**Six-axis robot arm for deburring castings**

**Who and why**
- We sell industrial robots through integrators to foundries and machine shops. Their fettlers hold grinders all day, and few people want the job.
- The product is a floor-standing six-axis arm on a pedestal. It comes with an electric deburring spindle, which the customer can exchange for another tool.

**Volume and cost**
- 300 a year.
- Arm and pedestal are to cost no more than €20,000 to build, without the control cabinet.

**Performance**
- Payload: 50 kg, tool included, centred up to 200 mm ahead of the tool flange.
- Wrist centre reaches 1.9 m from the waist axis, at every height from 0.5 to 1.5 m above the floor, all round the full circle.
- Speed: at least 90°/s on the three main axes and 180°/s on the three wrist axes.
- The burr returns to a point within ±0.2 mm and takes 100 N of cutting force.

**Site**
- Foundry dust and splashes: IP54. 5 to 45 °C, 16 hours a day.
- Stands within a 1.0 m circle on a concrete floor, inside a fence.
- Whole machine at most 850 kg, for a one-tonne truck.

**Must fit**
- Tool flange to ISO 9409-1-100-6-M8.
- Three-phase 400 V and compressed air at 6 bar. The tool's lines travel with the arm.

**Safety and service**
- Designed to ISO 10218-1.
- Waist and shoulder have solid end stops that survive a full-speed run with 50 kg. Cheap parts may be renewed afterwards.
- Position data survives a power cut.
- Routine service doesn't open any mains-voltage compartment.

**Our shop**
- We have turning, milling, gear cutting, grinding, sheet metal, welding, painting and assembly. Regular suppliers cover iron, steel and aluminium castings, forgings, extrusions, mouldings, heat treatment, plating, drives, bearings and electrics.

---

**Reach sets the links**

The shoulder axis stands 220 mm ahead of the waist axis, so a wrist at 1.9 m is 1,680 mm from it horizontally. A 450 mm pedestal and 560 mm of base and turret put the shoulder 1,010 mm above the floor, in the middle of the working band. The worst corner is then √(1,680² + 510²) = 1,756 mm away. A 900 mm lower arm and a 1,015 mm forearm, offset 160 mm at the elbow, stretch to 900 + √(1,015² + 160²) = 1,928 mm. Without the pedestal the top corner would ask 1,925 mm and leave nothing.

**What the load asks of each axis**

At full stretch the payload's centre is 2.33 m from the shoulder: 50 × 9.81 × 2.33 = 1.14 kN m. With the arm's own weight I estimate 2.9 kN m. At the wrist it is 50 × 9.81 × 0.4 = 196 N m, and about 210 with the tilting housing. Cutting at 100 N on a burr 442 mm off the flange axis asks 44 N m of the last axis, and the tool's own weight about 25 more.

| Axis | Need at rest, N m | Rated, N m | Speed, °/s |
|---|---|---|---|
| J1 waist | none from gravity | 1,960 | 142 |
| J2 shoulder | about 2,900 | 3,130 | 105 |
| J3 elbow | about 1,000 | 1,430 | 143 |
| J4 roll | about 210 | 222 | 206 |
| J5 bend | about 210 | 226 | 200 |
| J6 flange | about 70 | 150 | 305 |

Each rating is the lesser of the reducer's and the motor's through its gearing at 80%. All six reducers are bought cycloidal units whose main bearings also carry the joint; at J5 a ball bearing in the far cheek shares the load.

**Where the motors sit**

J2 and J3 have their motors on the axis, straight into the reducer. Driving the elbow from the shoulder by a parallel link would take 35 kg of motor and reducer off the elbow, 310 N m at the shoulder. J2's estimate stays under its rating without that relief, and the link adds a rod, a crank and sealed bearings in the dust.

The three 1 kW wrist motors stand behind the elbow. At the wrist, the J5 and J6 motors would put 7.8 kg about 1.1 m further out, 84 N m from a margin of 230, and their cables would have to twist with J4. The price is two concentric shafts through the forearm and a hollow J4 reducer.

**A hollow waist**

A motor on the waist axis would force the harness outside. For a full circle that is a loop of about 1.9 m at 300 mm radius, lying in the dust. Instead the J1 motor stands aside and drives a centre gear (26 to 94 teeth) on a hollow reducer. The harness rises through a 60 mm bore, and 1 m of it, loose in the base and the bore, takes the twist.

**Long shafts at 3,000 rpm**

The J6 shaft is 12 mm in diameter and 918 mm between its end bearings. Alone it would whirl at about 1,700 rpm. A third bearing at its middle, inside the J5 tube, raises that to about 6,900. The 30 mm tube is located at the wrist; its rear gear and bearings have 1 mm of float as the aluminium forearm warms.

Every gear pair lies ahead of a reducer. The four pairs to J6 have 0.1 mm of play each, together about 0.016 rad. Divided by 59, that is 0.12 mm at the burr; behind the reducer it would be 7 mm.

**Stopping a full circle**

A fixed block 50 mm wide and a 26 mm dog, both at 220 mm radius, would cost 20° of travel. So the dog pushes a lever that swings 22° aside, and the waist passes 180° either way before the lever meets its buffer.

I estimate 2.5 kJ in a full-speed run. Rubber at 10 MPa would need a pad 100 mm across for 80 kN, and there are only 36 mm between base and turret. A 28 mm steel cup that crumples at about 80 kN over 30 mm takes 2.4 kJ, and the dog's friction the rest. The shoulder has soft aluminium cups: 76 kN over 18 mm is 1.37 kJ, against 1.1 kJ of motion and 0.26 kJ from the load's pull.

**Castings and their metals**

The large housings are hollow, with bosses in several directions. Welded boxes would need many plates, stress relief and the same machining; metal moulds cost too much at 300 a year. The cost target therefore points to sand casting, with draft and 3 mm of stock on machined faces.

- Base: grey iron, since weight does no harm there.
- Turret: ductile iron. The waist stop puts an estimated 220 MPa on the foot of its column.
- Lower arm: ductile iron. The shoulder buffer pushes its lug 29 mm from the arm's face: 76 kN × 29 mm on about 13 cm³ is 170 MPa, about the yield point of cast aluminium.
- Elbow housing, forearm, tilting housing: A356 aluminium. The forearm's barrel weighs 3.2 kg; in iron it would weigh 8.4 and cost the shoulder about 70 N m.
- Wrist body: ductile iron, for stiffness round the bevel gears.

The lower arm stands on one side only. A fork would need a second bearing at each end and bores in line.

**The smaller families**

- Pedestal: a rolled 8 mm shell between two laser-cut plates, faced on top after welding. A crash moment of 16 kN m puts 4 × 16 / (8 × 0.85) = 9.4 kN on the worst of eight anchors.
- Gears: 42CrMo4, turned, toothed and induction-hardened; spur flanks ground, bevels lapped in pairs. The bevels are straight and milled in our shop, which is cheaper than buying spiral ones.
- Covers and flanges: turned or milled from bar and plate; the base's sole cover is laser-cut.
- Conduit brackets: 6 mm laser-cut steel, tapped, and folded where needed.

**Bought parts**

Motors come in three sizes: 4.4 kW for J1 and J2, 3 kW for J3, 1 kW for J4 to J6. Each has a brake and an absolute encoder. J5 and J6 share one reducer size. Bearings, seals, plugs, conduit holders and the spindle are catalogue parts.

**Lines, dust and grease**

One conduit runs through the lower arm to the elbow motors; a second runs outside to the tool. Lip seals, O-rings and a split seal round the harness keep dust out. Each axis has grease plugs on the outside. Two lithium cells keep the encoders' count, under their own cover outside the mains compartment.

**Assembly**

Base and turret are joined first, then hoisted onto the pedestal's dowels. The lower arm follows. Elbow, forearm and wrist are built on a bench: the J5 tube stands in its seal while forearm and wrist body are lowered over it. The harness, the conduits and the tool come last. Each axis is zeroed with a pin gauge in reamed holes.

**Check against the brief**

- Payload: not shown yet. At rest J4 stands at 95%, and J2 and J5 at 93% of rating, on estimated link masses; these must be worked out from the model before release. At J3's peak torque J4's main bearing sees an estimated 3,200 N m, beyond its steady 2,000 but within the 4,000 it takes momentarily.
- Reach: met, 1,756 mm asked of 1,928, over ±180°.
- Speed: met for each axis alone; the slowest are J2 at 105°/s against 90, and J5 at 200°/s against 180.
- ±0.2 mm at the burr: to be tested. J6's gear play alone takes 0.12 mm; the other axes' play and the reducers' lost motion must be added to it first.
- Cutting force: met, about 70 of 150 N m on J6, 110 of 226 on J5 and 2,300 of 3,130 on J2, with the 14 kg tool's weight.
- IP54, 16-hour duty and temperature: to be tested. Reducer life and the motors' heating at 45 °C are still to be calculated.
- Floor circle: met, 900 of 1,000 mm over the anchor ring.
- Mass: met, about 750 of 850 kg.
- Flange, 400 V and air: met, with six M8 on 100 mm, 400 V motors, and both lines led to the tool in the outer conduit.
- End stops: to be tested. On these estimates the cups have nothing to spare: the moving inertias need a full sum, and the cups more length if it gives more. Cups are renewed after each crash.
- ISO 10218-1: to be assessed. Only the controller limits J3 to J6; J3 needs a safety-rated limit there, or a solid stop.
- Position data and service: met, by the cells and the outside plugs.
- Cost: not costed; the parts have yet to be priced against €20,000. Sand patterns, shared motor and reducer sizes and our own bevels serve it.

Weak spots that stay open: the straight bevels hold no tooth grade and may be noisy at 10 m/s; unless their tooth life and noise prove good, generated spiral ones must replace them. The elbow motors' conduit bends tighter than three diameters when the forearm rises more than about 70° above level; its loop must grow, or the controller keep the forearm lower. The harness is one piece, so a damaged lead means drawing in a new one; whether that will do is a question to the buyer.

design.py (build123d, millimetres) builds the pieces and their assembly, and ends with product, the parts list, where each made piece names the folder of its shop programs. Its other words: bodies: what moves as one, the first standing still; joins: how the copies of a body hold; joints: a tree, each at 0 in the pose drawn; couples: gears, screws, belts and cables; followers: pushed along until they touch; cables: drawn only; order: each copy with the way it comes from, and how far; show: about six seconds of the product at work; stands: false if it is held, hung or bolted down; mounted: what a wall, door or bench holds; pushed: stays until it is moved on; yearly: how many are made in a year; spec: the ratings, loads, sizes and flows of such a product; drives: what moves each axis; tools: tool points with their payload. Part 1 of 4:

FILE: design.py
"""Six-axis industrial arm for 50 kg, on a round pedestal, with a deburring spindle on its flange."""

import math
from dataclasses import dataclass, replace
from functools import cache

from build123d import *


# ---------------------------------------------------------------- axes and pose
PEDESTAL_H = 450
J2_AHEAD, J2_HIGH = 220, 560
ARM = 900  # J2 to J3
OFFSET = 160  # J3 to the forearm's axis
FOREARM = 1015  # from there to the wrist centre
HAND_L = 200  # wrist centre to the tool face
LEAN, DROOP, BEND = 1, 64, 63  # lower arm from upright, forearm below level, hand from the forearm

# Link frames. In ELBOW, WRIST and HAND z runs toward the tool and x is the upper side.
BASE = Pos(0, 0, PEDESTAL_H)
SHOULDER = BASE * Pos(-J2_AHEAD, 0, J2_HIGH) * Rot(0, -LEAN, 0)
ELBOW = SHOULDER * Pos(0, 0, ARM) * Rot(0, LEAN - DROOP - 90, 0) * Pos(OFFSET, 0, 0)
WRIST = ELBOW * Pos(0, 0, FOREARM)
HAND = WRIST * Rot(0, BEND, 0)

X, Y, Z = Vector(1, 0, 0), Vector(0, 1, 0), Vector(0, 0, 1)
DRAFT = math.tan(math.radians(1.5))
LEAD_IN = 0.8  # chamfer at the mouth of a seat
EDGE = 0.4  # cut edges that a hand meets are broken so much; on the castings it isn't drawn
SLOT_ROOM = 0.5  # to each end of a slot whose dowel only clocks the piece
STOCK = 3  # on the faces of a casting that are machined
SLIP, WIDE_SLIP = 0.03, 0.18  # come off a spigot, and off a made one over 100 across
PITCH = {3: 0.5, 4: 0.7, 5: 0.8, 6: 1, 8: 1.25, 10: 1.5, 12: 1.75, 16: 2, 20: 2.5}
TAP_DRILL = {3: 2.5, 4: 3.3, 5: 4.2, 6: 5, 8: 6.8, 10: 8.5, 12: 10.2, 16: 14, 20: 17.5}
CLEARANCE = {3: 3.4, 4: 4.5, 5: 5.5, 6: 6.6, 8: 9, 10: 11, 12: 13.5, 16: 17.5, 20: 22}
COUNTERBORE = {4: 8, 5: 9.5, 6: 11, 8: 15, 10: 18, 12: 20, 16: 28}
HEAD = {3: (5.5, 2.5), 4: (7, 3), 5: (8.5, 4), 6: (10, 5), 8: (13, 6), 10: (16, 8), 12: (18, 10), 16: (24, 14), 20: (30, 17)}  # ISO 4762: across, key
KEY = {4: (1.5, 1.8), 6: (2.5, 2.8), 8: (3, 3.3), 10: (3, 3.3)}  # DIN 6885 by width: stands out of the shaft, depth in the hub
PLUG_L, PLUG_PITCH = 8, 1  # DIN 906 taper plugs, M8 x 1 and M10 x 1
POINT, JIG_POINT = (math.tan(math.radians(90 - angle / 2)) / 2 for angle in (140, 118))  # a drill's point, in diameters


# ---------------------------------------------------------------- sketches and features
def frame(origin, z, x=X):
    return Plane(origin=origin, x_dir=x, z_dir=z)


def level(z):
    return Plane.XY.offset(z)


def side(y):
    """The plane at y, drawn in x and z."""
    return Plane.XZ.offset(-y)


def across_x(x):
    """The plane at x, drawn in y and z."""
    return Plane.YZ.offset(x)


def polar(r, degrees):
    return r * math.cos(math.radians(degrees)), r * math.sin(math.radians(degrees))


def radial(r, degrees, z):
    """The plane that touches a cylinder about z, and looks outward."""
    return frame((*polar(r, degrees), z), (*polar(1, degrees), 0), Z)


def ring(pcd, count, start=0):
    return tuple(polar(pcd / 2, start + 360 * k / count) for k in range(count))


def clusters(start, *rows):
    """Three groups of screws; each row is a radius and its angles from the group's middle."""
    return tuple(polar(r, start + 120 * k + a) for k in range(3) for r, angles in rows for a in angles)


def corners(a, b):
    return (a, b), (-a, b), (-a, -b), (a, -b)


def outline(points):
    """A polygon of (x, y) or (x, y, corner radius)."""
    spots, turns = [Vector(p[0], p[1]) for p in points], []
    for k, (spot, point) in enumerate(zip(spots, points)):
        if len(point) < 3:
            turns.append((spot,))
            continue
        back, on = (spots[k - 1] - spot).normalized(), (spots[(k + 1) % len(spots)] - spot).normalized()
        half, r = math.radians(back.get_angle(on)) / 2, point[2]
        turns.append((spot + back * r / math.tan(half), spot + (back + on).normalized() * (r / math.sin(half) - r), spot + on * r / math.tan(half)))
    edges = []
    for turn, after in zip(turns, turns[1:] + turns[:1]):
        edges += [Edge.make_three_point_arc(*turn)] if len(turn) == 3 else []
        edges += [Edge.make_line(turn[-1], after[0])] if (turn[-1] - after[0]).length > 1e-6 else []
    return Wire(edges)


def belt(circles, inset=0.0):
    """The outline drawn tight round circles (x, y, r), taken anticlockwise."""
    ways = [math.atan2(b[1] - a[1], b[0] - a[0]) - math.acos((a[2] - b[2]) / math.dist(a[:2], b[:2])) for a, b in zip(circles, circles[1:] + circles[:1])]
    on = lambda c, way: Vector(c[0] + (c[2] - inset) * math.cos(way), c[1] + (c[2] - inset) * math.sin(way))
    edges = []
    for k, circle in enumerate(circles):
        sweep = (ways[k] - ways[k - 1]) % math.tau
        edges.append(Edge.make_three_point_arc(on(circle, ways[k - 1]), on(circle, ways[k - 1] + sweep / 2), on(circle, ways[k])))
        edges.append(Edge.make_line(on(circle, ways[k]), on(circles[(k + 1) % len(circles)], ways[k])))
    return Wire(edges)


def pad(x0, x1, y0, y1, r):
    """The four corner circles of a rounded rectangle."""
    return [(x1 - r, y1 - r, r), (x0 + r, y1 - r, r), (x0 + r, y0 + r, r), (x1 - r, y0 + r, r)]


def drafted(circles, start, end, plane=side, edge=0):
    """A cast pad from start to end that leans in from the parting at 0; edge rounds its ends."""
    stations = [start, 0, end] if start < 0 < end else [start, end]
    body = Solid.make_loft([plane(s) * belt(circles, abs(s) * DRAFT) for s in stations], ruled=True)
    ends = [s for s in (start, end) if start < 0 < end or abs(s) == max(abs(start), abs(end))]
    rims = [e for e in body.edges() if any(all(abs(plane(s).to_local_coords(e @ t).Z) < 1e-4 for t in (0, 0.5, 1)) for s in ends)]
    return body.fillet(edge, rims) if edge else body


def prism(wire, plane, length):
    return Solid.extrude(plane * Face(wire), plane.z_dir * length)


def turned(profile, plane=Plane.XY):
    """The profile (r, z) revolved about the plane's normal."""
    return Solid.revolve(Plane.XZ * Face(outline(profile)), 360, Axis.Z).moved(plane.location)


def stepped(steps, start=0, bore=0, broken=0.5):
    """The profile of a stepped shaft or hub: steps of (diameter, length), with outer corners broken."""
    points, z = [(bore / 2, start)], start
    for k, (d, length) in enumerate(steps):
        first = broken if k == 0 or steps[k - 1][0] < d else 0
        last = broken if k == len(steps) - 1 or steps[k + 1][0] < d else 0
        points += [(d / 2 - first, z)] * bool(first) + [(d / 2, z + first), (d / 2, z + length - last)] + [(d / 2 - last, z + length)] * bool(last)
        z += length
    return points + [(bore / 2, z)]


def seat(plane, *steps, lead=LEAD_IN):
    """A stepped bore into the face at the plane: steps of (diameter, depth from the face), each with its lead-in."""
    points, z = [(0, 0)], 0
    for d, depth in steps:
        points += [(d / 2 + lead, -z)] * bool(lead) + [(d / 2, -z - lead), (d / 2, -depth)]
        z = depth
    return turned(points + [(0, -z)], plane)


def rod(d, start, end, plane=Plane.XY):
    return Solid.make_cylinder(d / 2, end - start, plane.offset(start))


def ridged(plane, size):
    """Trims a cast face to a ridge along the parting, so that it has draft both ways along the plane's x."""
    fall = size * math.tan(math.radians(1.1))
    return prism(outline([(-size, -fall), (0, 0), (size, -fall), (size, 20), (-size, 20)]), side(size), 2 * size).moved(plane.location)


def cut(*tools):
    add(list(tools), mode=Mode.SUBTRACT)


@dataclass(frozen=True)
class Screws:
    """A pattern of ISO 4762 screws, class 12.9. face is where the two pieces meet and looks toward the heads."""

    size: int
    length: float
    spots: tuple
    grip: float  # from the face to under the heads
    face: Plane
    sink: float = 0  # depth of the counterbores
    through: float = 0  # the wall, where the thread goes right through it
    duct: float = 0  # the tap drill goes on to this depth, as a way for grease
    lean: float = 0  # of the heads, away from the pattern's middle
    fine: bool = False  # the thread of a grease plug

    @property
    def pitch(self):
        return PLUG_PITCH if self.fine else PITCH[self.size]

    @property
    def core(self):
        return self.size - PLUG_PITCH if self.fine else TAP_DRILL[self.size]

    @property
    def thread(self):
        return self.through or self.length - self.grip + 2 * self.pitch

    @property
    def drilled(self):
        return self.through or self.duct or self.thread + 2 * self.pitch

    @property
    def places(self):
        return [self.face.location * (Location((x, y, 0), (-y, x, 0), self.lean) if self.lean else Pos(x, y)) for x, y in self.spots]

    @property
    def overrun(self):
        """Carries a leaning hole right through the face."""
        return self.size * math.tan(math.radians(self.lean))

    def placed(self, place):
        return replace(self, face=Plane(place * self.face.location))

    def seen_from(self, place):
        return self.placed(place.inverse())

    def tapped(self):
        r, core = self.size / 2, self.core
        end = [(0, -self.thread)] if self.through else [(core / 2, -self.thread), (core / 2, -self.drilled), (0, -self.drilled - core * (JIG_POINT if self.duct else POINT))]
        hole = turned([(0, self.overrun), (r, self.overrun), (r, -self.thread), *end])
        return [hole.moved(place) for place in self.places]

    def cleared(self):
        r, end = CLEARANCE[self.size] / 2, self.grip + self.overrun
        head = [(COUNTERBORE[self.size] / 2, end), (COUNTERBORE[self.size] / 2, end + self.sink)] if self.sink else []
        hole = turned([(0, -self.overrun), (r, -self.overrun), (r, end), *head, (0, end + self.sink)])
        return [hole.moved(place) for place in self.places]

    def threads(self):
        ends = [(place.position, (place * Pos(0, 0, -self.thread)).position) for place in self.places]
        return [{"male": False, "d": self.size, "pitch": self.pitch, "from": list(a), "to": list(b)} for a, b in ends]

    def fitted(self, link):
        return [link * place * Pos(0, 0, self.grip) * make_screw(self.size, self.length) for place in self.places]


def port(size, depth, plane, sunk=1):
    """A hole for a taper plug, which draws tight so far under the plane. The thread ends two turns past the plug; only the tap drill goes on to the depth."""
    return Screws(size, sunk + PLUG_L, ((0, 0),), 0, plane, duct=depth, fine=True)


def plug_seat(hole):
    return hole.face.location * Pos(0, 0, PLUG_L - hole.length)


def tapped(*patterns):
    return [hole for screws in patterns for hole in screws.tapped()]


def reamed(d, depth, *faces):
    """An H7 pin hole under each face."""
    return [rod(d, -depth, 0, face) for face in faces]


def dowel_slot(d, spot, toward):
    """As wide as the dowel, and long toward the dowel or pilot that places the piece."""
    step = (Vector(toward) - Vector(spot)).normalized() * SLOT_ROOM
    return belt([(spot[0] + way * step.X, spot[1] + way * step.Y, d / 2) for way in (-1, 1)])


def drilled(d, depth, *faces):
    """A blind hole with its point, under each face, which may be curved."""
    return [turned([(0, 2), (d / 2, 2), (d / 2, -depth), (0, -depth - d * JIG_POINT)], face) for face in faces]


@dataclass(frozen=True)
class SnapRing:
    """A snap ring without lugs, SW for a shaft or SB for a bore. z = 0 is the face that bears on the work."""

    d: float
    groove_d: float
    thick: float
    wide: float
    edge: float = 1.5  # of a shaft, beyond the ring

    @property
    def name(self):
        return f"{'SW' if self.groove_d < self.d else 'SB'}{self.d}"

    @property
    def slot(self):
        return self.thick + 0.1

    @property
    def end(self):
        """From the work to the shaft's end."""
        return self.thick + self.edge

    @property
    def diameters(self):
        return sorted((self.groove_d, self.groove_d + math.copysign(2 * self.wide, self.d - self.groove_d)))

    def groove(self, plane):
        bore, outside = self.diameters
        return turned(stepped([(outside, self.slot)], bore=bore, broken=0), plane)


SW12, SW30, SW50 = SnapRing(12, 11.4, 1, 1.3), SnapRing(30, 29, 1.5, 2.3), SnapRing(50, 48.8, 1.5, 2.3, 4.5)
SB55, SB72, SW25 = SnapRing(55, 56.3, 1.5, 2.3), SnapRing(72, 73.4, 2, 2.8), SnapRing(25, 24.2, 1.2, 1.5, 2)
STOP_CORNER, STOP_PLAY, BUFFER_FLOOR = 7, 0.1, 3  # corner radius; off each side of the block; the bottom of a buffer's cup


@dataclass(frozen=True)
class Stop:
    """A steel block let into a pocket, whose wall takes the blow. z = 0 is the pocket's floor. Its buffer, a cup that crumples at a steady force, is screwed to the +y side."""

    size: tuple
    sunk: float
    screws: Screws
    buffer: tuple = ()  # outside, wall, long

    def outline(self, inset=0.0):
        long, wide, _ = self.size
        return belt(pad(-long / 2, long / 2, -wide / 2, wide / 2, STOP_CORNER), inset)

    def pocket(self, place):
        return [prism(self.outline(), Plane(place), self.sunk), *self.screws.placed(place).tapped()]

    @property
    def buffer_at(self):
        return frame((0, self.size[1] / 2 - STOP_PLAY, self.size[2] - self.buffer[0] / 2), Y).location

    @property
    def buffer_screw(self):
        return Screws(5, 10, ((0, 0),), BUFFER_FLOOR, Plane(self.buffer_at))


@dataclass(frozen=True)
class Motor:
    """An AC servo with brake and encoder. z = 0 is its flange face, and the shaft points to -z."""

    name: str
    square: float
    spigot: float
    pcd: float
    screw: tuple  # size, length
    shaft: tuple  # diameter, length, key
    ends: tuple  # of flange, stator, brake and encoder
    plug: float  # the power plug's diameter
    aside: float  # the sockets stand this far off the middle
    kg: float

    def screws(self):
        """Their holes are blind, for grease lies behind them."""
        return Screws(*self.screw, ring(self.pcd, 4, 45), self.ends[0], Plane.XY)

    @property
    def sockets(self):
        """Power and brake, then encoder."""
        _, stator, brake, total = self.ends
        return [frame((self.square / 2 + 2, self.aside, z), X, Z).location for z in ((stator + brake) / 2, (brake + total) / 2 - 1)]

    @property
    def bearings(self):
        return [Pos(0, 0, 2), Pos(0, 0, self.ends[1] - 12)]

    @property
    def seal(self):
        return round(self.spigot + 2), 2


@dataclass(frozen=True)
class Reducer:
    """A cycloidal reducer with its main bearings and their seal. z = 0 is the carrier's face."""

    name: str
    ratio: float  # input turns for one turn of the joint; a single stage turns the other way from two
    flange_d: float
    body_d: float
    carrier_d: float
    nose: float  # the carrier stands this far out of the case
    flange: tuple  # from, to
    length: float
    bore: float  # through the carrier, for the input
    seal: tuple  # O-ring in the carrier's face
    case_screws: Screws
    carrier_screws: Screws
    kg: float
    input_bearing: tuple = ()  # bore, outside, width of the pair that carries an eccentric input shaft
    ways: tuple = ()

    @property
    def sump_d(self):
        """Of the hollow inside the carrier's O-ring, which gathers the old grease."""
        return self.seal[0] - 4

    @property
    def input_bearings(self):
        return [Pos(0, 0, 1), Pos(0, 0, self.length - 1 - self.input_bearing[2])]

    @property
    def case_seal(self):
        """The O-ring in the case's rear spigot, and where it lies."""
        return (self.body_d - 4, 2.5), self.flange[1] + 5


def down(z):
    return frame((0, 0, z), -Z)


LARGE = Motor("AC servo motor 400 V 4.4 kW 28.4 N m, 24 V brake, shaft seal, PTC thermal protector, 17-bit absolute encoder", 180, 114.3, 200, (12, 35), (35, 65, 10), (18, 200, 266, 300), 46, 0, 24)
MEDIUM = Motor("AC servo motor 400 V 3 kW 14.3 N m, 24 V brake, shaft seal, PTC thermal protector, 17-bit absolute encoder", 130, 110, 145, (8, 25), (24, 65, 8), (12, 150, 200, 232), LARGE.plug, 0, 13)
SMALL = Motor("AC servo motor 400 V 1 kW 3.18 N m, 24 V brake, shaft seal, PTC thermal protector, 17-bit absolute encoder", 80, 70, 90, (6, 16), (19, 35, 6), (8, 104, 138, 168), 22, 12, 3.9)

RV1 = Reducer("hollow cycloidal reducer 200C, ratio 34.86", 34.86, 346, 284, 258, 10, (52, 74), 96, 110, (236, 3),
              Screws(12, 40, ring(317, 12, 17), 22, down(74)), Screws(16, 55, ring(200, 9, 20), 28, down(0), sink=4), 50)
RV2 = Reducer("cycloidal reducer 320E, ratio 171", 171, 325, 284, 245, 11, (33, 58), 118, 62, (90, 3),
              Screws(12, 45, ring(304, 16, 11.25), 25, down(58)), Screws(12, 35, clusters(90, (101, (-21, -7, 7, 21)), (74, (-10, 10))), 17, down(0), sink=13), 43, ways=(78, 8))
RV3 = Reducer("cycloidal reducer 160N, ratio 125.21", 125.21, 238, 202, 179, 11, (22, 42), 104, 44, (66, 2.5),
              Screws(10, 40, ring(220, 12, 15), 20, down(42)), Screws(10, 35, clusters(0, (64, (-27, -9, 9, 27)), (43, (0,))), 19, down(0), sink=11), 22, ways=(57, 6))
# The forearm and 50 kg tilt J4's bearing with 840 N m at rest, 1130 at J3's rated torque and 3200 at its peak
RV4 = Reducer("cycloidal reducer 60N, ratio 41, tilting moment 2000 N m (4000 momentary), hollow input gear", 41, 183, 160, 140, 6, (18, 48), 69.5, 44, (66, 2),
              Screws(6, 45, ring(171, 16, 11.25), 30, down(48)), Screws(8, 45, ring(92, 12, 15), 32, down(0), sink=10), 8.9)
B6807 = (35, 47, 7)
# The hand and 50 kg at 200 from the flange ask 210 N m of J5
RV5 = Reducer("single-stage cycloidal reducer size 15, ratio 89, 226 N m, eccentric shaft on two ball bearings, through bolts", -90, 146, 124, 105, 6, (33, 51), 61, 42, (75, 2),
              Screws(5, 35, ring(135, 12, 15), 24, level(33), sink=11), Screws(8, 60, tuple(polar(45, a) for a in (0, 45, 135, 180, 225, 315)), 49, level(0), sink=12), 5.2, B6807)
RV6 = Reducer("single-stage cycloidal reducer size 15, ratio 59, 226 N m, eccentric shaft on two ball bearings", -59, 146, 124, 105, 6, (6, 24), 56, 42, (66, 2),
              Screws(5, 20, ring(135, 12, 15), 10, down(24), sink=8), Screws(8, 20, ring(82, 6, 15), 9, down(0), sink=9), 5, B6807, (57, 6))


# ---------------------------------------------------------------- gears
@dataclass(frozen=True)
class Gear:
    """A keyed gear. steps are (diameter, length) along z, with 0 for the toothed one; the key lies on +x."""

    module: float
    teeth: int
    bore: float
    key: int
    steps: tuple

    @property
    def tip_d(self):
        return self.module * (self.teeth + 2)

    @property
    def span(self):
        start = sum(length for _, length in self.steps[:[d for d, _ in self.steps].index(0)])
        return start, start + dict(self.steps)[0]

    @property
    def end(self):
        return sum(length for _, length in self.steps)


@dataclass(frozen=True)
class Pinion(Gear):
    """Its blind bore, open at z = 0, is drawn down on the end of the motor's shaft by a screw."""

    depth: float
    screw_size: int

    @property
    def screw(self):
        return Screws(self.screw_size, 20, ((0, 0),), PINION_WALL, level(self.depth), sink=self.end - self.depth - PINION_WALL)

    @property
    def relief_d(self):
        """Of the groove in which the keyway runs out."""
        return math.ceil(2 * math.hypot(self.bore / 2 + KEY[self.key][1], self.key / 2))


@dataclass(frozen=True)
class Mitre(Gear):
    """A straight bevel gear for 1 : 1. z = 0 is the cones' apex; steps are the hub's, from the back of the teeth on."""

    face: float
    recess: tuple = ()  # diameter and floor, for the snap ring and its shim

    @property
    def cone(self):
        return self.module * self.teeth / 2 * math.sqrt(2)

    def heel(self, height):
        """(r, z) on the back cone, so many modules above the pitch circle."""
        return (self.cone + height * self.module) / math.sqrt(2), (self.cone - height * self.module) / math.sqrt(2)

    def toe(self, height):
        return tuple(v * (1 - self.face / self.cone) for v in self.heel(height))

    @property
    def front(self):
        return math.ceil(self.toe(1)[1] * 2) / 2

    @property
    def floor(self):
        return self.recess[1] if self.recess else self.front

    @property
    def ring_z(self):
        """The snap ring before its shim."""
        return self.floor - RING_SHIM

    @property
    def back(self):
        return math.ceil(self.heel(-1.6)[1])

    @property
    def end(self):
        return self.back + super().end

    @property
    def seat(self):
        """The bearing or shoulder behind its shim."""
        return self.end + SHIM


# The gears run at up to 15 m/s. After hardening the spur gears' flanks are ground to DIN 3962 grade 6, and the mitres are lapped in pairs.
# The mitres' teeth are straight and milled in steps, and hold no DIN 3965 grade as generated spiral bevels would
BACKLASH = 0.05  # off each gear's teeth
PRESSURE_ANGLE = 20
PINION_WALL, PINION_RELIEF = 6, 5
# A mitre lies between two packs of like DIN 988 leaves, 0.1 and 0.15 thick. Leaves that are moved from under its snap ring to behind it close
# the mesh, by 0.5 at most, and the other way open it; the gear stays tight. Each pair is set to 0.1 of backlash.
SHIM, RING_SHIM, SHIM_D = 1, 0.5, {12: 18, 30: 42}
FLOAT = 1  # the J5 tube is located at the wrist; its gear, the 6806 and the rear 6006 have so much room each way as the forearm warms
J1_GEAR = Gear(2.5, 94, 100, 10, ((120, 10), (0, 22), (107, 4)))  # between the sleeve's shoulder and the bearing, which its last step backs
J1_PINION = Pinion(2.5, 26, 35, 10, ((52, 30), (0, 24)), 38, 10)
J4_GEAR = Gear(2, 66, 50, 6, ((0, 14), (66, 11)))
J4_PINION = Pinion(2, 31, 19, 6, ((32, 53), (0, 16)), 28, 6)
J5_GEAR = Gear(2, 24, 30, 4, ((0, 10), (42, 7.5), (33.5, FLOAT)))
J5_PINION = Pinion(2, 24, 19, 6, ((32, 32), (0, 10)), 28, 6)
J6_GEAR = Gear(2, 24, 12, 4, ((0, 10), (24, 8)))
J6_PINION = Pinion(2, 24, 19, 6, ((32, 10), (0, 10), (32, 20)), 28, 6)
CHEEK_GEAR = Gear(2, 47, 12, 4, ((0, 10), (24, 9)))
LARGE_MITRE = Mitre(2.5, 26, 30, 4, ((50, 12),), 10, (SHIM_D[30] + 2, 34.5))
SMALL_MITRE = Mitre(2.5, 16, 12, 4, ((24, 7),), 7)


def centres(a, b):
    return a.module * (a.teeth + b.teeth) / 2


def meshed(gear, mate, bearing, turn=0):
    """How far the mate is turned to mesh, when it stands at that bearing from the gear."""
    return bearing + 180 + 180 / mate.teeth + (bearing - turn) * gear.teeth / mate.teeth


def half_tooth(module, teeth, r):
    """Half the angle of an involute tooth at the radius r, in radians."""
    pitch_r, involute = module * teeth / 2, lambda a: math.tan(a) - a
    angle = math.radians(PRESSURE_ANGLE)
    return (math.pi * module / 2 - BACKLASH) / (2 * pitch_r) + involute(angle) - involute(math.acos(min(1, pitch_r * math.cos(angle) / r)))


# ---------------------------------------------------------------- pedestal and base
# Where two bosses of a casting meet, the pattern maker's fillets are left out
PEDESTAL_D, PEDESTAL_TOP, PEDESTAL_EDGE = 800, 24, 8  # the top is faced after welding
PEDESTAL_WALL, PEDESTAL_HOLE = 8, 300
ANCHOR_RING = (900, 720, 20)  # outside, inside, thick
ANCHORS = ring(850, 8, 22.5)
FOOT, FOOT_H = pad(-262, 262, -252, 252, 45), 30
FOOT_SCREWS = Screws(20, 55, corners(205, 205), 31, level(0), through=PEDESTAL_TOP)
FOOT_DOWELS, FOOT_DOWEL, FOOT_DOWEL_IN = ((-228, 165), (228, -165)), (16, 40), 15  # the robot goes back to the same place
SPOT_FACE, WASHER = (62, 2), (21, 37, 3)
DRUM = [(0, 20), (242, 20), (241.7, 29), (207, 34, 24), (194, 120, 300), (190, 218, 4), (178, 218, 3), (177, 186, 5), (0, 186)]
DRUM_ROOM = [(0, 0), (196, 0), (182, 110, 200), (180, 150, 18), (0, 150)]
BOX_NECK, BOX_HEAD, BOX_H, BOX_X = pad(104, 300, -116, 116, 12), pad(238, 352, -148, 148, 14), 182, 346  # the outlines at the sole
BOX_ROOMS, BOX_FLOOR, BOX_CEILING = (pad(120, 310, -100, 100, 14), pad(256, 332, -130, 130, 14)), 26, 166
WINDOW = pad(-108, 108, 34, 152, 12)  # in y and z
STOP_BOSS, STOP_BOSS_H, STOP_FACE = [(328, 104, 22), (290, 125, 22), (262, 125, 22), (262, -125, 22), (290, -125, 22), (328, -104, 22)], 208, 126  # it is faced so far to each side
STOP_EAR, STOP_EAR_H = (241, 306, 123, 146), 228  # a rib behind each lever stop: x and y, from and to
SOLE_D, SOLE_T, SOLE_Z = 430, 3, 9  # the cover that shuts the base from below and carries the harness's loop, and the floor of its recess
SOLE_AT = down(SOLE_Z).location
SOLE_SCREWS = Screws(5, 12, ring(412, 12, 15), SOLE_T, Plane(SOLE_AT))
DECK, J1_Z = 186, 180  # the base's top and the reducer's seat
J1_AT = Pos(0, 0, J1_Z)
TUBE_D, TUBE_BORE, TUBE_FLANGE, TUBE_TOP = 70, 60, (150, 10), 345
TUBE_AT = Pos(0, 0, J1_Z - TUBE_FLANGE[1])
HARNESS = ((0, -12, 22), (0, 12, 18), (17, 2, 10), (-17, 2, 8))  # x, y and diameter in the tube: power, signal, spindle, air
# From the grip in the connector box the harness lies loose in a loop on the sole cover and hangs in the tube. It is 1 m to the
# seal in the turret's throat, so that J1 twists it by 180 degrees a metre at most. Rows are x, y, z, heading and climb
SLACK_LOOP = [Pos(x, y, z) * Rot(0, 0, heading) * Rot(0, 90 - climb, 0) for x, y, z, heading, climb in (
    (199, -28, 90, 180, 0), (129, -59, 79, 222, -14), (61, -130, 52, 222, -15), (-34, -160, 32, 170, -2), (-128, -100, 32, 125, -2), (-167, -1, 32, 87, -2),
    (-119, 72, 37, 26, 14), (-48, 71, 65, -30, 29), (-3, 15, 117, -64, 58), (0, 0, 165, -69, 90))]
GRIP_D, GRIP_L = 60, 20
GRIP_AT = SLACK_LOOP[0] * Pos(0, 0, -GRIP_L)
GRIP_FOOT = frame((BOX_X, 104, GRIP_AT.position.Z), -X, -Y)  # on the connector plate, which so comes away with the grip and draws on the loop
GRIP_BRACKET_SCREWS = Screws(5, 10, ((8, -14), (8, 14)), 6, GRIP_FOOT, through=4)
DECK_GROMMET_AT = down(DRUM_ROOM[-1][1]).location
TUBE_SCREWS = Screws(5, 12, ring(134, 4, 45), 4, level(J1_Z - TUBE_FLANGE[1]), sink=6)
PLATE_AT = frame((BOX_X, 0, 93), X, Y).location
PLATE_SIZE = (256, 158, 4)
PLATE_SCREWS = Screws(5, 12, (*corners(119, 70), *corners(40, 70)), PLATE_SIZE[2], Plane(PLATE_AT))
POWER_SIZE, SIGNAL_SIZE = 130, 83  # between the screws of a size 24B and a size 10B bulkhead housing
SOCKETS = {size: Pos(-38, y, PLATE_SIZE[2]) * Rot(0, 0, -90) for size, y in ((POWER_SIZE, -26), (SIGNAL_SIZE, 26))}
SOCKET_SCREWS = {size: Screws(4, 8, corners(16, size / 2), 4.5, Plane(place), through=PLATE_SIZE[2]) for size, place in SOCKETS.items()}
SOCKET_HOLE = (36, 17)  # the cut-out's width, and how much shorter it is than the screws stand apart
GLAND_Z, GLAND_L = 82, 24
AIR_INLET = (22, 34)
BOARD_SIZE, BOARD_SPOT, STANDOFF_L, STANDOFF_D = (52, 84, 1.6), (86, 0), 8, 4.2  # on the plate's outside, with its cells under a cover of their own
BOARD_AT = Pos(*BOARD_SPOT, STANDOFF_L)
BOARD_SOCKET, BOARD_CELLS, CELL_PEG = (-20, 0), (-3.5, 14.5), (6, 23.25, 2.64)  # the cell holders' x; their pegs' x, y and diameter
BOARD_SCREWS = Screws(3, 6, corners(21, 37), BOARD_SIZE[2], Plane.XY)
BATTERY_COVER, BATTERY_ROOM, BATTERY_CORNER = (86, 114, 30), (74, 92, 27), 7  # wide, long, high
GASKET_T, GASKET_SQUEEZED = 2, 1.6
GASKET_AT = Pos(81, 0, PLATE_SIZE[2])
BATTERY_SCREWS = Screws(4, 35, corners(36, 51.5), GASKET_SQUEEZED + BATTERY_COVER[2], Plane(GASKET_AT), through=PLATE_SIZE[2])
LEAD_HOLE, LEAD_HOLE_D, BACKUP_LEAD_D = (51, 0), 8, 2.5  # the board's lead goes in through a grommet
EARTH_FACE, LUG_T, LUG_BARREL_Z = (30, 2), 1, 5  # a bare spot face on the foot, and the cranked cable lug on it
EARTH_WASHER = (6.4, 11, 0.7)  # DIN 6798 A, M6
BASE_EARTH = Screws(6, 12, ((0, 0),), LUG_T, frame((80, 228, FOOT_H - EARTH_FACE[1]), Z))
# If J1 overruns, the lever crumples its buffer, which is then renewed. The buffer stands near the dog, to spare the pivot.
# The lever's flared tail keeps the dog from slipping past, and lands on the stop block when the buffer is solid.
LEVER_AT = Pos(320, 0, STOP_BOSS_H)
LEVER_L, LEVER_NOSE, LEVER_HUB = 114, 10, 20
LEVER_TAIL, LEVER_WAIST_R = [(-118, 16, 6), (-118, -16, 6), (-72, 0, 6)], 20
LEVER_H, LEVER_PIVOT, LEVER_SWING, LEVER_CRUSH = 32, SW25.d, 22, 23  # it swings free, and then so much further into the buffer
LEVER_TAPER = math.degrees(math.asin((LEVER_HUB - LEVER_NOSE) / LEVER_L))
PIVOT_SEAT, PIVOT_PRESS, PIVOT_PLAY, PIVOT_RING_Z = 32, 0.04, 0.06, LEVER_H + 0.3
LEVER_STOP, LEVER_STOP_R = Stop((52, 34, 40), 8, Screws(12, 45, ((-14, 3), (14, 3)), 27, Plane.XY, sink=13), (28, 3, 47)), 58  # the buffer's rim touches the lever there
LEVER_STOPS_AT = [LEVER_AT * Rot(0, 0, way * (LEVER_TAPER - LEVER_SWING)) * Pos(-LEVER_STOP_R, way * LEVER_HUB) * Rot(0, 0, -way * LEVER_CRUSH / 2)
                  * Pos(-LEVER_STOP.buffer[0] / 2, way * (LEVER_STOP.buffer[2] + LEVER_STOP.buffer_at.position.Y), -LEVER_STOP.sunk) * Rot(0, 0, 90 + 90 * way) for way in (1, -1)]
DRAIN_BEARING, DRAIN_R, DRAIN_Z, DRAIN_D = 120, 100, 165, 8  # J1's old grease leaves through the carrier and the deck
DRAIN_AT, DRAIN_SEAL = Pos(*polar(DRAIN_R, DRAIN_BEARING), J1_Z), (12, 2)  # an O-ring seals it where it crosses their joint
DRAIN_SEAT = (DRAIN_SEAL[0] + 2 * DRAIN_SEAL[1], 0.8 * DRAIN_SEAL[1])  # across, deep

# ---------------------------------------------------------------- turret
SKIRT = 244
DISC = [(0, SKIRT), (208, SKIRT), (208, 277, 8), (172, 296, 20), (152, 300, 8), (144, 332, 14), (92, 338, 20), (72, 358, 20), (0, 362)]
GEAR_ROOM, GEAR_ROOM_TOP, THROAT = 252, 318, 58
THROAT_SEAL_AT, THROAT_Z = Pos(0, 0, 360.4), TUBE_TOP + 4  # the turret's top, and where its bored throat begins
J1_BEARING, J1_SEAL = (100, 125, 13), (70, 90, 10)
J1_SEAL_Z, J1_GEAR_Z, J1_MOTOR_Z, J1_MOTOR_BEARING = 333, 282, 372, 62
J1_MOTOR_SPOT = polar(centres(J1_GEAR, J1_PINION), J1_MOTOR_BEARING)
J1_MOTOR_AT = Pos(*J1_MOTOR_SPOT, J1_MOTOR_Z)
J1_ROTOR_TURN = Rot(0, 0, meshed(J1_GEAR, J1_PINION, J1_MOTOR_BEARING))
PINION_ROOM = (84, 287)  # across, floor
J2_BOSS = (-J2_AHEAD, J2_HIGH, 182)
WEB = [J2_BOSS, (-165, 292, 25), (148, 292, 25), (128, 402, 45)]
COLUMN = [(*J2_BOSS[:2], 177), (-160, 300, 24), (-98, 305, 20)]
COLUMN_POCKET = [(-100, 405, 12), (-250, 382, 12), (-192, 338, 12), (-108, 354, 12)]
WEB_Y, COLUMN_Y = (-76, -50), 36
CARRIER_Y = -138  # of the J2 and J3 reducers
J2_AT = frame((-J2_AHEAD, CARRIER_Y, J2_HIGH), Y).location
J2_SEAT_Y, J2_WALL_Y, J2_MOTOR_Y = CARRIER_Y + RV2.flange[1], 10, 40
J2_MOTOR_AT = frame((-J2_AHEAD, J2_MOTOR_Y, J2_HIGH), Y).location
# J2 holds 1.1 kJ at full speed, and its load pulls with 2.9 kN m. A buffer takes both at 76 kN (15.4 kN m) over 18; each screw then bears 51 kN of 82.
BUMPER = Stop((50, 36, 54), 6, Screws(12, 60, ((-12.5, 5), (12.5, 5)), 40, Plane.XY, sink=14), (40, 3.5, 32))
BUMPER_R, BUMPER_ANGLES, BUMPER_CRUSH = 202, (-2, 242), 18
BUMPERS_AT = [frame((-J2_AHEAD, WEB_Y[0] + BUMPER.sunk, J2_HIGH), -Y).location * Rot(0, 0, a) * Pos(BUMPER_R, 0) * Rot(0, 0, 180 * k) for k, a in enumerate(BUMPER_ANGLES)]
DOG, DOG_FINGER = Stop((52, 72, 16), 16, Screws(10, 20, corners(13, 23), 6, Plane.XY, sink=10)), (26, 30)  # its foot; the finger, wide and high, laps the lever by 26
DOG_AT = down(SKIRT + DOG.sunk).location * Pos(-220, 0)
DOG_LUG, DOG_LUG_HALF = pad(-256, -176, SKIRT - STOCK, 286, 6), 56

# ---------------------------------------------------------------- lower arm
ARM_IN, ARM_PARTING, ARM_OUT, ARM_FLOOR = -130, -168, -241, -168
ARM_BOSSES = ((0, 151, 127, RV2), (ARM, 118, 98, RV3))  # z, radius, recess radius, reducer
ARM_ROWS = ((40, 141), (158, 123), (276, 110), (394, 101), (512, 97), (630, 97), (748, 101), (866, 109))  # z, half width
ARM_WALL, ARM_SUMP = 12, 3  # the sumps lie under the carriers' seats
ARM_FACET, ARM_STEP = 36, 3
CLUSTER_POCKET = (13, 1.5)  # round each group of J2's screws: radius, depth
RIM_HOLE = Screws(6, 10, ((0, ARM + 106),), 0, side(ARM_OUT))  # for a customer's cable clip
RATING_PLATE, RATING_PLATE_AT = (32, 44, 1), frame((-77.5, -219.7, 545), -X - Y, X - Y).location
LUG, LUG_Y = [(20, 226, 8), (-20, 226, 8), (-6, 184, 8), (6, 184, 8)], -82  # its flanks lie flat on a shoulder buffer that is half crumpled
ARM_EARTH = Screws(6, 12, ((0, 0),), LUG_T, frame((34, ARM_FLOOR, -84), -Y, -X))
J3_ON_ARM = frame((0, CARRIER_Y, ARM), Y).location
J2_ON_ARM = frame((0, CARRIER_Y, 0), Y).location

# ---------------------------------------------------------------- elbow and forearm
J3_AT = frame((-OFFSET, CARRIER_Y, 0), Y).location
J3_BOSS_R, J3_SEAT_Y, J3_WALL_Y, J3_MOTOR_Y = 121, CARRIER_Y + RV3.flange[1], -12, 12
J3_MOTOR_AT = frame((-OFFSET, J3_MOTOR_Y, 0), Y, -X).location
LEAD_PLATE_AT = frame((-OFFSET, J3_MOTOR_Y - STOCK, 0), Y).location
LEAD_PLATE, LEAD_PLATE_T = [(-80, -36, 6), (-80, 50, 20), (-126, 124, 20), (-174, 158, 5), (-176, 20, 20), (-120, -36, 10)], 6
LEAD_PLATE_SCREWS, TIE_HOLES = Screws(6, 16, ((-98, -22), (-98, 22)), LEAD_PLATE_T, Plane.XY), ((-112, 70), (-136, 70))
MOTOR_FACE, GEARBOX_BACK, J4_Z = 25, 40, 228
GEARBOX_FRONT = J4_Z - RV4.flange[1]
J4_AT = down(J4_Z).location
WRIST_MOTORS = (  # gear, pinion, bearing from the forearm's axis, where its sockets look
    (J4_GEAR, J4_PINION, 0, 0), (J5_GEAR, J5_PINION, -70, 0), (J6_GEAR, J6_PINION, 70, -90))
MOTOR_PLATE = [(126, 26, 20), (46, 72, 20), (-9, 72, 20), (0, 0, 35), (-9, -72, 20), (46, -72, 20), (126, -26, 20)]
GEARBOX_ROOM, J4_GEAR_ROOM = [(97, 0, 35.5), (16.5, 45, 30), (0, 0, 28.5), (16.5, -45, 30)], 142
NOSE_D, NOSE_SEAT = 186, 35
# Their counterbores stay 2.6 or more outside the grooves of the motors' O-rings
MOTOR_PLATE_SCREWS = Screws(5, 20, tuple((x, s * y) for x, y in ((139.5, 18), (102, 50), (66, 71), (-4, 86)) for s in (1, -1)), 9, down(GEARBOX_BACK), sink=6)
PLATE_DOWELS, PLATE_DOWEL = ((84, 60), (84, -60)), (6, 16)  # they keep the three pinions' backlash
DOWEL_DEPTH = PLATE_DOWEL[1] / 2 + 1
SHAFT_POCKET = (18, 2)  # in the motor plate, for the end of the drive shaft
J4_GEAR_Z, J5_GEAR_Z, J6_GEAR_Z = 86, 64, 42
# The J4 sleeve runs on two bearings in a carrier in the housing, the J5 tube in the sleeve and the J6 shaft in the tube, each beside its gear
B6810, SLEEVE_COLLAR, SLEEVE_BORE = (50, 65, 7), (54.5, 2), 32
SLEEVE_START = J5_GEAR_Z + J5_GEAR.end
SLEEVE_CARRIER_Z, SLEEVE_CARRIER_HUB, SLEEVE_CARRIER_BORE, SLEEVE_CARRIER_T = J4_GEAR_Z + J4_GEAR.end + SLEEVE_COLLAR[1], 78, 61, 7
SLEEVE_CARRIER_END = GEARBOX_FRONT - NOSE_SEAT + SLEEVE_CARRIER_T
SLEEVE_CARRIER_SCREWS = Screws(4, 16, ring(151, 6, 30), SLEEVE_CARRIER_T, level(GEARBOX_FRONT - NOSE_SEAT))
GREASE_WAYS, GREASE_WAY_D = ring(110, 6, 30), 16
TOP_PAD_X, TOP_PAD_Z = 155, (52, 144)
SHROUD, SHROUD_Y = [(64, 112, 10), (-84, 112), (-84, -78, 3), (-44, -72, 3), (6, 20, 90), (64, 43, 3)], (-103, -94)  # the web beside the motors, in x and z
ADAPTER_D, ADAPTER_END, FOREARM_PILOT = 154, 275, 112
ADAPTER_AT = Pos(0, 0, J4_Z)
FOREARM_AT, FOREARM_END = Pos(0, 0, ADAPTER_END), 845
FOREARM_L = FOREARM_END - ADAPTER_END
FOREARM_ROWS = [(57, 13), (52, 70, 400), (50, 320, 900), (47, 410, 300), (38, 490, 200), (38, FOREARM_L - 24)]  # r, z
FOREARM_WALL, WRIST_PILOT = 8, 72
ROOT_FLANGE, WRIST_FLANGE = 13, (118, 18)
ROOT_SEAT_R = 62  # the root screws' heads bear outside it
FOREARM_PADS, FOREARM_PAD_X = (140, 400), 60
ROOT_SCREWS = Screws(6, 25, ring(136, 16, 11.25), ROOT_FLANGE, level(ADAPTER_END))
WRIST_SCREWS = Screws(6, 30, ring(96, 10, 18), WRIST_FLANGE[1], down(FOREARM_END), lean=8)  # leaning, so that a straight driver passes the forearm's swell
WRIST_SEAT = (56, 44.5)  # radii of the cone on which their heads bear
ROOT_DOWEL_X, WRIST_DOWEL_X = 68, 48  # they clock the forearm and the wrist
B6001, B6701, B6801, B6006, B6806, B6814 = (12, 28, 8), (12, 18, 4), (12, 21, 5), (30, 55, 13), (30, 42, 7), (70, 90, 10)
# Behind each 6006 a lip seal runs on a hardened ring on the tube, so that the tube's keyseats and grooves pass 2.3 clear of its lip
FOREARM_SEAL, SEAL_GAP, SEAL_TRACK, TRACK_LEAD = (35, 50, 7), 5, (30, 35, 16), (3, 15)  # the lead-in's length and angle
TRACK_PRESS = 0.02  # the tracks go on warm
DRIVE_TUBE = (30, B6701[1], J5_GEAR_Z - SW30.end, FOREARM - LARGE_MITRE.ring_z + SW30.end)  # outside, bore (honed H8), from, to
DRIVE_SHAFT = (12, J6_GEAR_Z - SW12.end, FOREARM - SMALL_MITRE.ring_z + SW12.end)
TUBE_RING_Z, SHAFT_RING_Z = FOREARM - LARGE_MITRE.seat - B6006[2], FOREARM - SMALL_MITRE.seat - B6801[2]  # the front bearings stop on these rings
SHAFT_KEY, KEY_IN = (4, 12), 4.5  # width and length; from the shaft's end
SPACER = (12.2, 14, 453)  # bore, outside, long; two keep the 6701 at the middle of the shaft, which then whirls only at 6900 rpm

# ---------------------------------------------------------------- wrist
HEAD_R, HEAD_HALF, HEAD_FRONT, NECK_R = 60, 53, 44, 37
CHAMBER, NECK_BORE = 72, 46
CAP_Z, CAP_T = 40, 4  # under its snap ring
CHEEK_SEAL, CHEEK_SEAL_Y, TRUNNION_FLANGE = (70, 78, 5), 61.5, (76, 2)
NECK_END = FOREARM_END - FOREARM
J5_AT = frame((0, -50, 0), -Y).location
CROSS = frame((0, 0, 0), Y, Z).location  # z along the J5 axis, toward the far side
CHEEK_IN, CHEEK_OUT, CHEEK_R, RING_D, RING_OUT = 57, 74, 62, 160, 100
COVER_TOP = RV5.length + 12  # of the J5 reducer's cover, which is thick enough for its plug
CROTCH = ((28, 64), (73, 90))  # x, z
CHEEK_CENTRES = centres(CHEEK_GEAR, CHEEK_GEAR)
CROSS_2 = CROSS * Pos(CHEEK_CENTRES, 0)
CHEEK = [(0, 0, CHEEK_R), (CHEEK_CENTRES, 0, CHEEK_R)]
CARTRIDGE_D, CARTRIDGE_FLANGE = 46, (66, 9)
TRUNNION_SCREWS = Screws(5, 25, ring(57, 6, 30), 15, level(HEAD_HALF), sink=6)
CARTRIDGE_SCREWS = Screws(4, 12, ring(56, 4, 45), 4.5, level(CHEEK_OUT - CARTRIDGE_FLANGE[1]), sink=4.5)
CHEEK_COVER_H, CHEEK_COVER_ROOM = 28, (51, 24)  # the room's radius and depth
CHEEK_SCREWS = Screws(4, 25, tuple((x, s * y) for x, y in ((-40, 40), (20, 56.5), (74, 56.5), (134, 40)) for s in (1, -1)), 17, level(CHEEK_OUT), sink=11)
CROSS_SHAFT = (12, SMALL_MITRE.ring_z - SW12.end, CHEEK_OUT + SHIM + CHEEK_GEAR.end + SW12.end)  # diameter, from, to
CROSS_1_TURN = 180 / SMALL_MITRE.teeth
CROSS_2_TURN = meshed(CHEEK_GEAR, CHEEK_GEAR, 0, CROSS_1_TURN - BEND)
J6_INPUT_TURN = 90 + 180 / SMALL_MITRE.teeth - CROSS_2_TURN
J6_Z = 182
J6_AT = down(J6_Z).location
BARREL_FRONT = J6_Z - RV6.flange[1]
FLANGE_REGISTER, FLANGE_SUMP = 4, 7  # how far a flange laps the carrier that centres it; the depth of the tool flange's sump
FLANGE_D, FLANGE_PILOT, FLANGE_DOWEL = 125, (63, 6), (50, 8, 9)  # ISO 9409-1-100-6-M8
TOOL_SCREWS = Screws(8, 20, ring(100, 6, 30), 11, level(HAND_L), sink=9)

# ---------------------------------------------------------------- tool and dress pack
TOOL_PLATE = (-322, 100, 120, 20)  # from and to along x, wide, thick
TOOL_AT = Pos(0, 0, HAND_L)
SPINDLE_AT = Pos(-222, 0, HAND_L + TOOL_PLATE[3])
SPINDLE = (204, 104, 102)  # long, wide, high
SPINDLE_SCREWS = Screws(8, 25, corners(70, 38), 11, down(0), sink=9)
FILTER_AT = Pos(52, 0, HAND_L + TOOL_PLATE[3])
FILTER_SCREWS = Screws(5, 16, ((26, 48), (26, -48)), 6, Plane.XY)
CONDUIT_D, HARNESS_D = 36, 42  # corrugated conduits, drawn smooth
HOLDER_H, BALL_HOLDER_H, HOLDER_FOOT = 33, 50, 10
BRACKET_T, BRACKET_R, BRACKET_K = 6, 10, 0.43
OUTER_R = BRACKET_R + BRACKET_T
HOLDER_PLATE = (104, 84, 3)


def holder_screws(place, ball=False, length=20, under=0, through=0):
    """The two screws of a conduit holder that stands at place, with its conduit along y."""
    half = 48 if ball else 38
    return Screws(6, length, ((-half, 0), (half, 0)), HOLDER_FOOT + under, Plane(place * Pos(0, 0, -under)), through=through)


def on_side(x, y, z, lean):
    """A place on a face that looks to the near side; lean turns its y from upright toward -x."""
    return side(y).location * Pos(x, z) * Rot(0, 0, lean)


ARM_FACE = ARM_OUT + ARM_STEP
# The upper holder stands on a ramp, so that the conduit climbs from the arm's window over the rim in one bend of more than three diameters
RAMP_AT, RAMP_FOOT, RAMP_ANGLE, RAMP_HOLDER_X = on_side(14, ARM_FLOOR, ARM - 58, 106), 36, 35, 82  # its x runs along the conduit
RAMP_SCREWS = Screws(6, 16, ((18, -13), (18, 13)), BRACKET_T, Plane(RAMP_AT))  # between two clusters of the carrier's screws
RECESS_HOLDERS = [on_side(0, ARM_FLOOR - HOLDER_PLATE[2], 52, 0),
                  RAMP_AT * Pos(RAMP_FOOT, 0, OUTER_R) * Rot(0, -RAMP_ANGLE, 0) * Pos(RAMP_HOLDER_X, 0, -BRACKET_R) * Rot(0, 0, -90)]
ARM_HOLDER, ARM_BALL = on_side(-4, ARM_FACE, 290, -20), on_side(-2, ARM_FACE, 685, 25)
RECESS_SCREWS = [holder_screws(RECESS_HOLDERS[0], length=25, under=HOLDER_PLATE[2]), holder_screws(RECESS_HOLDERS[1], length=16, through=BRACKET_T)]
ARM_HOLDER_SCREWS, ARM_BALL_SCREWS = holder_screws(ARM_HOLDER, through=ARM_WALL), holder_screws(ARM_BALL, True, through=ARM_WALL)
TURRET_BRACKET_Y = -255  # outside the lower arm, which passes it on its way into the rear buffer
TURRET_HOLDER, TURRET_BALL = on_side(28, TURRET_BRACKET_Y, 312, 100), on_side(22, TURRET_BRACKET_Y, 458, 96)
TURRET_BRACKET_SCREWS = Screws(8, 20, ((98, 374), (98, 436)), BRACKET_T, side(WEB_Y[0]))
IO_BOX, IO_BOX_AT = (76, 142, 42), on_side(-14, WEB_Y[0], 428, 0)
IO_BOX_SCREWS = Screws(5, 20, ((0, 62), (0, -62)), 8, Plane(IO_BOX_AT), sink=IO_BOX[2] - 8)
STAY_AT, STAY = frame((72, WEB_Y[1], 542), Y).location * Rot(0, 0, -135), pad(-48, 48, -52, 18, 6)  # carries the harness's first holder on the turret
STAY_HOLDER = STAY_AT * Pos(0, 0, BRACKET_T)
STAY_SCREWS = Screws(6, 16, ((-30, -36), (30, -36)), BRACKET_T, Plane(STAY_AT))
ELBOW_BRACKET_Y = -22
HARNESS_BALL, ELBOW_BALL = on_side(226, ELBOW_BRACKET_Y, 70, -37), on_side(340, ELBOW_BRACKET_Y, 180, -16)
ELBOW_BRACKET_SCREWS = Screws(8, 20, ((14, 66), (14, 104)), BRACKET_T, frame((TOP_PAD_X, 0, 0), X, Y))

LEAD_CLAMP, LEAD_CLAMP_AT = (56, 24, 42), frame((TOP_PAD_X + BRACKET_T, 25, -12), X, Y).location
LEAD_CLAMP_SCREWS = Screws(5, 12, ((0, 22), (0, -22)), 6, Plane(LEAD_CLAMP_AT), through=BRACKET_T)
ELBOW_LEADS = (  # power and encoder lead of J3 to J6: diameter, place in the conduit, hole in the clamp
    ((13, (-5, 8.5), (17, 19)), (7, (7, 10), (17, 33))), ((8, (-3, -3), (-8, 19)), (7, (8, -4), (-8, 33))),
    ((8, (-5.5, -11.5), (-19, 19)), (7, (5, -11), (-19, 33))), ((8, (-12.5, 0), (3, 19)), (7, (10, 3), (3, 33))))
FOREARM_BRACKET_H, FOREARM_BRACKET_Z = 58, ADAPTER_END + FOREARM_PADS[0]
FOREARM_BALL = frame((FOREARM_PAD_X + FOREARM_BRACKET_H, 72, FOREARM_BRACKET_Z + 8), X, Z).location * Rot(0, 0, -22)
PAD_SCREWS = [Screws(6, 16, ((0, -13), (0, 13)), BRACKET_T, frame((FOREARM_PAD_X, 0, ADAPTER_END + z), X, Y)) for z in FOREARM_PADS]
TOOL_HOLDER = frame((TOOL_PLATE[1], 0, HAND_L + TOOL_PLATE[3] / 2), X, Y).location
TOOL_HOLDER_SCREWS = holder_screws(TOOL_HOLDER)
BRACKET_SCREWS = [holder_screws(p, ball, 16, through=BRACKET_T) for p, ball in (
    (TURRET_HOLDER, False), (TURRET_BALL, True), (HARNESS_BALL, True), (ELBOW_BALL, True), (FOREARM_BALL, True), (STAY_HOLDER, False))]

# ---------------------------------------------------------------- service
# All gears run in a bath of fluid grease, NLGI 00. Each room has its inlet on the motor's side and its outlet beyond its gears and reducer:
# J1 in the base, J2 and J3 in the lower arm, J4 in the adapter, J5 in the reducer's cover and J6 in the tool flange
J3_DRAIN_AT = frame((-RV3.ways[0] / 2, CARRIER_Y, ARM), Y)
J3_DRAIN_DEPTH = 15  # to the duct that comes in from the boss's rim
GREASE_HOLES = {
    "base": [port(10, 195 - DRAIN_R, radial(195, DRAIN_BEARING, DRAIN_Z), 4)],
    "turret": [port(10, 28, frame(way * 152 + Z * 310, way, Z), 4) for way in (-Y, X)] + [port(10, J2_MOTOR_Y - J2_WALL_Y + 1, frame((-J2_AHEAD, J2_MOTOR_Y, J2_HIGH + 112), Y))],
    "arm": [port(10, CARRIER_Y - ARM_FLOOR - 2, frame((32, ARM_FLOOR, -16), -Y)),
            port(10, ARM_BOSSES[1][1] + J3_DRAIN_AT.origin.X, frame((-ARM_BOSSES[1][1], CARRIER_Y - J3_DRAIN_DEPTH, ARM), -X, Y))],
    "elbow": [port(10, 26, frame((0, 92, 76), Y), 4), port(10, J3_MOTOR_Y - STOCK - J3_WALL_Y + 1, frame((-OFFSET, J3_MOTOR_Y - STOCK, -80), Y))],
    "adapter": [port(10, 57, radial(ADAPTER_D / 2, 180, 10))],
    "wrist": [port(10, 26, radial(HEAD_R, bearing, 0)) for bearing in (0, 180)],
    "cheek": [port(10, CHEEK_R - CHEEK_COVER_ROOM[0] + 2, frame((x + way * CHEEK_R, 0, CHEEK_OUT + CHEEK_COVER_H / 2), X * way, Y), 0) for x, way in ((0, -1), (CHEEK_CENTRES, 1))],
    "hand": [port(10, 27, frame((RV6.flange_d / 2, 0, 108), X, Y))],
}
COVER_OUTLET = port(8, COVER_TOP - RV5.length, level(COVER_TOP), 0)
FLANGE_OUTLET = port(8, (FLANGE_D - RV6.ways[0]) / 2, radial(FLANGE_D / 2, 70, J6_Z + FLANGE_SUMP))
# With an axis at zero, three reamed holes stand in line across it: a gauge is set in the two of one link, and its pin drops into the third
ZERO_HOLE = (6, 6)
ZERO_HOLES = {
    "base": [radial(191, 135, z) for z in (170, 205)],
    "turret": [radial(DISC[1][0], 135, 260), frame((-J2_AHEAD - 180, -63, J2_HIGH), -X, Y)],
    "arm": [frame((way * (r - 1), y, z), X * way, Y) for (z, r, _, _), way in zip(ARM_BOSSES, (-1, 1)) for y in (-150, -200)],
    "elbow": [frame((-OFFSET, -50, -J3_BOSS_R), -Z)] + [radial(NOSE_D / 2, 90, z) for z in (140, 168)],
    "adapter": [radial(ADAPTER_D / 2, 90, 16)],
    "wrist": [frame((HEAD_R, 25, 0), X, Y)],
    "hand": [frame((RING_D / 2, -70, 0), X, Y), frame((CHEEK_R, 66, 0), X, Y)] + [radial(RV6.flange_d / 2, 180, z) for z in (128, 148)],
    "flange": [radial(FLANGE_D / 2, 180, 190)],
}
# Threads for DIN 580 eyebolts. The four in the foot lift the whole robot; the turret hangs level on its own and two in the J1 motor's holes
EYE_FACE = 38  # the spot face for the collar of an M16 eyebolt, whose ring of 63 turns clear of drum, box and foot screws
LIFTING_HOLES = {
    "base": Screws(16, 27, corners(140, 222), 0, level(FOOT_H - SPOT_FACE[1]), through=FOOT_H - SPOT_FACE[1]),
    "turret": Screws(16, 27, ((-J2_AHEAD, 15),), 0, level(J2_HIGH + COLUMN[0][2])),
    "arm": Screws(12, 21, ((0, -153),), 0, level(ARM + ARM_BOSSES[1][1])),
    "elbow": Screws(12, 21, ((0, 128),), 0, across_x(TOP_PAD_X)),
}


# ================================================================ pedestal
def make_pedestal_foot():
    outside, inside, thick = ANCHOR_RING
    with BuildPart() as part:
        with BuildSketch():
            Circle(outside / 2)
            Circle(inside / 2, mode=Mode.SUBTRACT)
            with Locations(*ANCHORS):
                Circle(CLEARANCE[20] / 2, mode=Mode.SUBTRACT)
        extrude(amount=thick)
        holes, _, rim = part.edges().group_by(Axis.Z)[-1].group_by(SortBy.RADIUS)
        chamfer(holes + rim, EDGE)
    return part.part


def make_pedestal_shell():
    with BuildPart() as part:
        with BuildSketch():
            Circle(PEDESTAL_D / 2)
            Circle(PEDESTAL_D / 2 - PEDESTAL_WALL, mode=Mode.SUBTRACT)
        extrude(amount=PEDESTAL_H - PEDESTAL_TOP - ANCHOR_RING[2])
    return part.part


def foot_dowels(z):
    return [frame((*spot, z), Z) for spot in FOOT_DOWELS]


def make_pedestal_top():
    with BuildPart() as part:
        with BuildSketch():
            Circle(PEDESTAL_D / 2)
            Circle(PEDESTAL_HOLE / 2, mode=Mode.SUBTRACT)
        extrude(amount=-PEDESTAL_TOP)
        fillet(part.edges().filter_by(GeomType.CIRCLE).group_by(Axis.Z)[-1].sort_by(SortBy.RADIUS)[-1], PEDESTAL_EDGE)
        cut(*FOOT_SCREWS.tapped(), *drilled(FOOT_DOWEL[0], FOOT_DOWEL_IN, *foot_dowels(0)))
    return part.part


# ================================================================ base
def from_floor(z):
    return level(z - STOCK)


@cache
def base_casting():
    with BuildPart() as part:
        add(drafted(FOOT, 0, FOOT_H + STOCK, from_floor, 6))
        add(turned(DRUM))
        add([drafted(box, 0, BOX_H + STOCK, from_floor, 8) for box in (BOX_NECK, BOX_HEAD)])
        add(drafted(STOP_BOSS, BOX_H - 10, STOP_BOSS_H + 2 * STOCK, from_floor, 2))
        x0, x1, y0, y1 = STOP_EAR
        add([drafted(pad(x0, x1, *sides, 11), STOP_BOSS_H, STOP_EAR_H + STOCK, from_floor, 3) for sides in ((y0, y1), (-y1, -y0))])
    return part.part


@cache
def base_room():
    with BuildPart() as part:
        add(turned([(r, z or -STOCK, *edge) for r, z, *edge in DRUM_ROOM]))
        half = (BOX_CEILING - BOX_FLOOR) / 2
        add([drafted(room, -half, half, level(BOX_FLOOR + half).offset, 7) for room in BOX_ROOMS])
        add(prism(belt(WINDOW), across_x(310), 60))
        add(rod(THROAT, 140, DECK + 1))
    return part.part


def drain(start, end):
    return drilled(DRAIN_D, end - start, Plane(Pos(*polar(DRAIN_R, DRAIN_BEARING), end)))[0]


def foot_slot():
    return dowel_slot(FOOT_DOWEL[0], *FOOT_DOWELS)


def make_base():
    """One dowel places it in a reamed hole, and the other clocks it in a slot."""
    with BuildPart() as part:
        add(base_casting())
        cut(base_room())
        cut(prism(belt(pad(-400, 400, -300, 300, 10)), level(0), -10), seat(down(0), (SOLE_D, SOLE_Z), lead=0))  # sole
        cut(prism(belt(pad(-160, 160, -10, 230, 10)), across_x(BOX_X), 20))  # face for the connector plate
        cut(prism(belt(pad(220, 370, -STOP_FACE, STOP_FACE, 10)), level(STOP_BOSS_H), 10))
        cut(seat(level(DECK), (RV1.carrier_d, DECK - J1_Z), (TUBE_FLANGE[0], DECK - J1_Z + TUBE_FLANGE[1])))
        cut(*[rod(SPOT_FACE[0], FOOT_H - SPOT_FACE[1], FOOT_H + 1, Plane(place)) for place in FOOT_SCREWS.places])
        cut(*[rod(EYE_FACE, 0, 2 * SPOT_FACE[1], Plane(place)) for place in LIFTING_HOLES["base"].places])
        cut(*replace(FOOT_SCREWS, grip=FOOT_H).cleared(), *RV1.carrier_screws.placed(J1_AT).cleared())
        cut(seat(Plane(LEVER_AT), (LEVER_PIVOT, PIVOT_SEAT)), *[tool for place in LEVER_STOPS_AT for tool in LEVER_STOP.pocket(place)])
        cut(*tapped(TUBE_SCREWS, PLATE_SCREWS, SOLE_SCREWS, LIFTING_HOLES["base"], *GREASE_HOLES["base"]))
        cut(drain(DRAIN_Z, J1_Z), seat(Plane(DRAIN_AT), DRAIN_SEAT, lead=0), *drilled(*ZERO_HOLE, *ZERO_HOLES["base"]))
        cut(prism(foot_slot(), level(0), FOOT_H), *reamed(FOOT_DOWEL[0], FOOT_H, foot_dowels(FOOT_H)[1]))
        cut(rod(EARTH_FACE[0], 0, 3 * EARTH_FACE[1], BASE_EARTH.face), *BASE_EARTH.tapped())
    return part.part


def make_sole_cover():
    with BuildPart() as part:
        with BuildSketch():
            Circle(SOLE_D / 2 - 1)
        extrude(amount=SOLE_T)
        cut(*SOLE_SCREWS.seen_from(SOLE_AT).cleared())
    return part.part
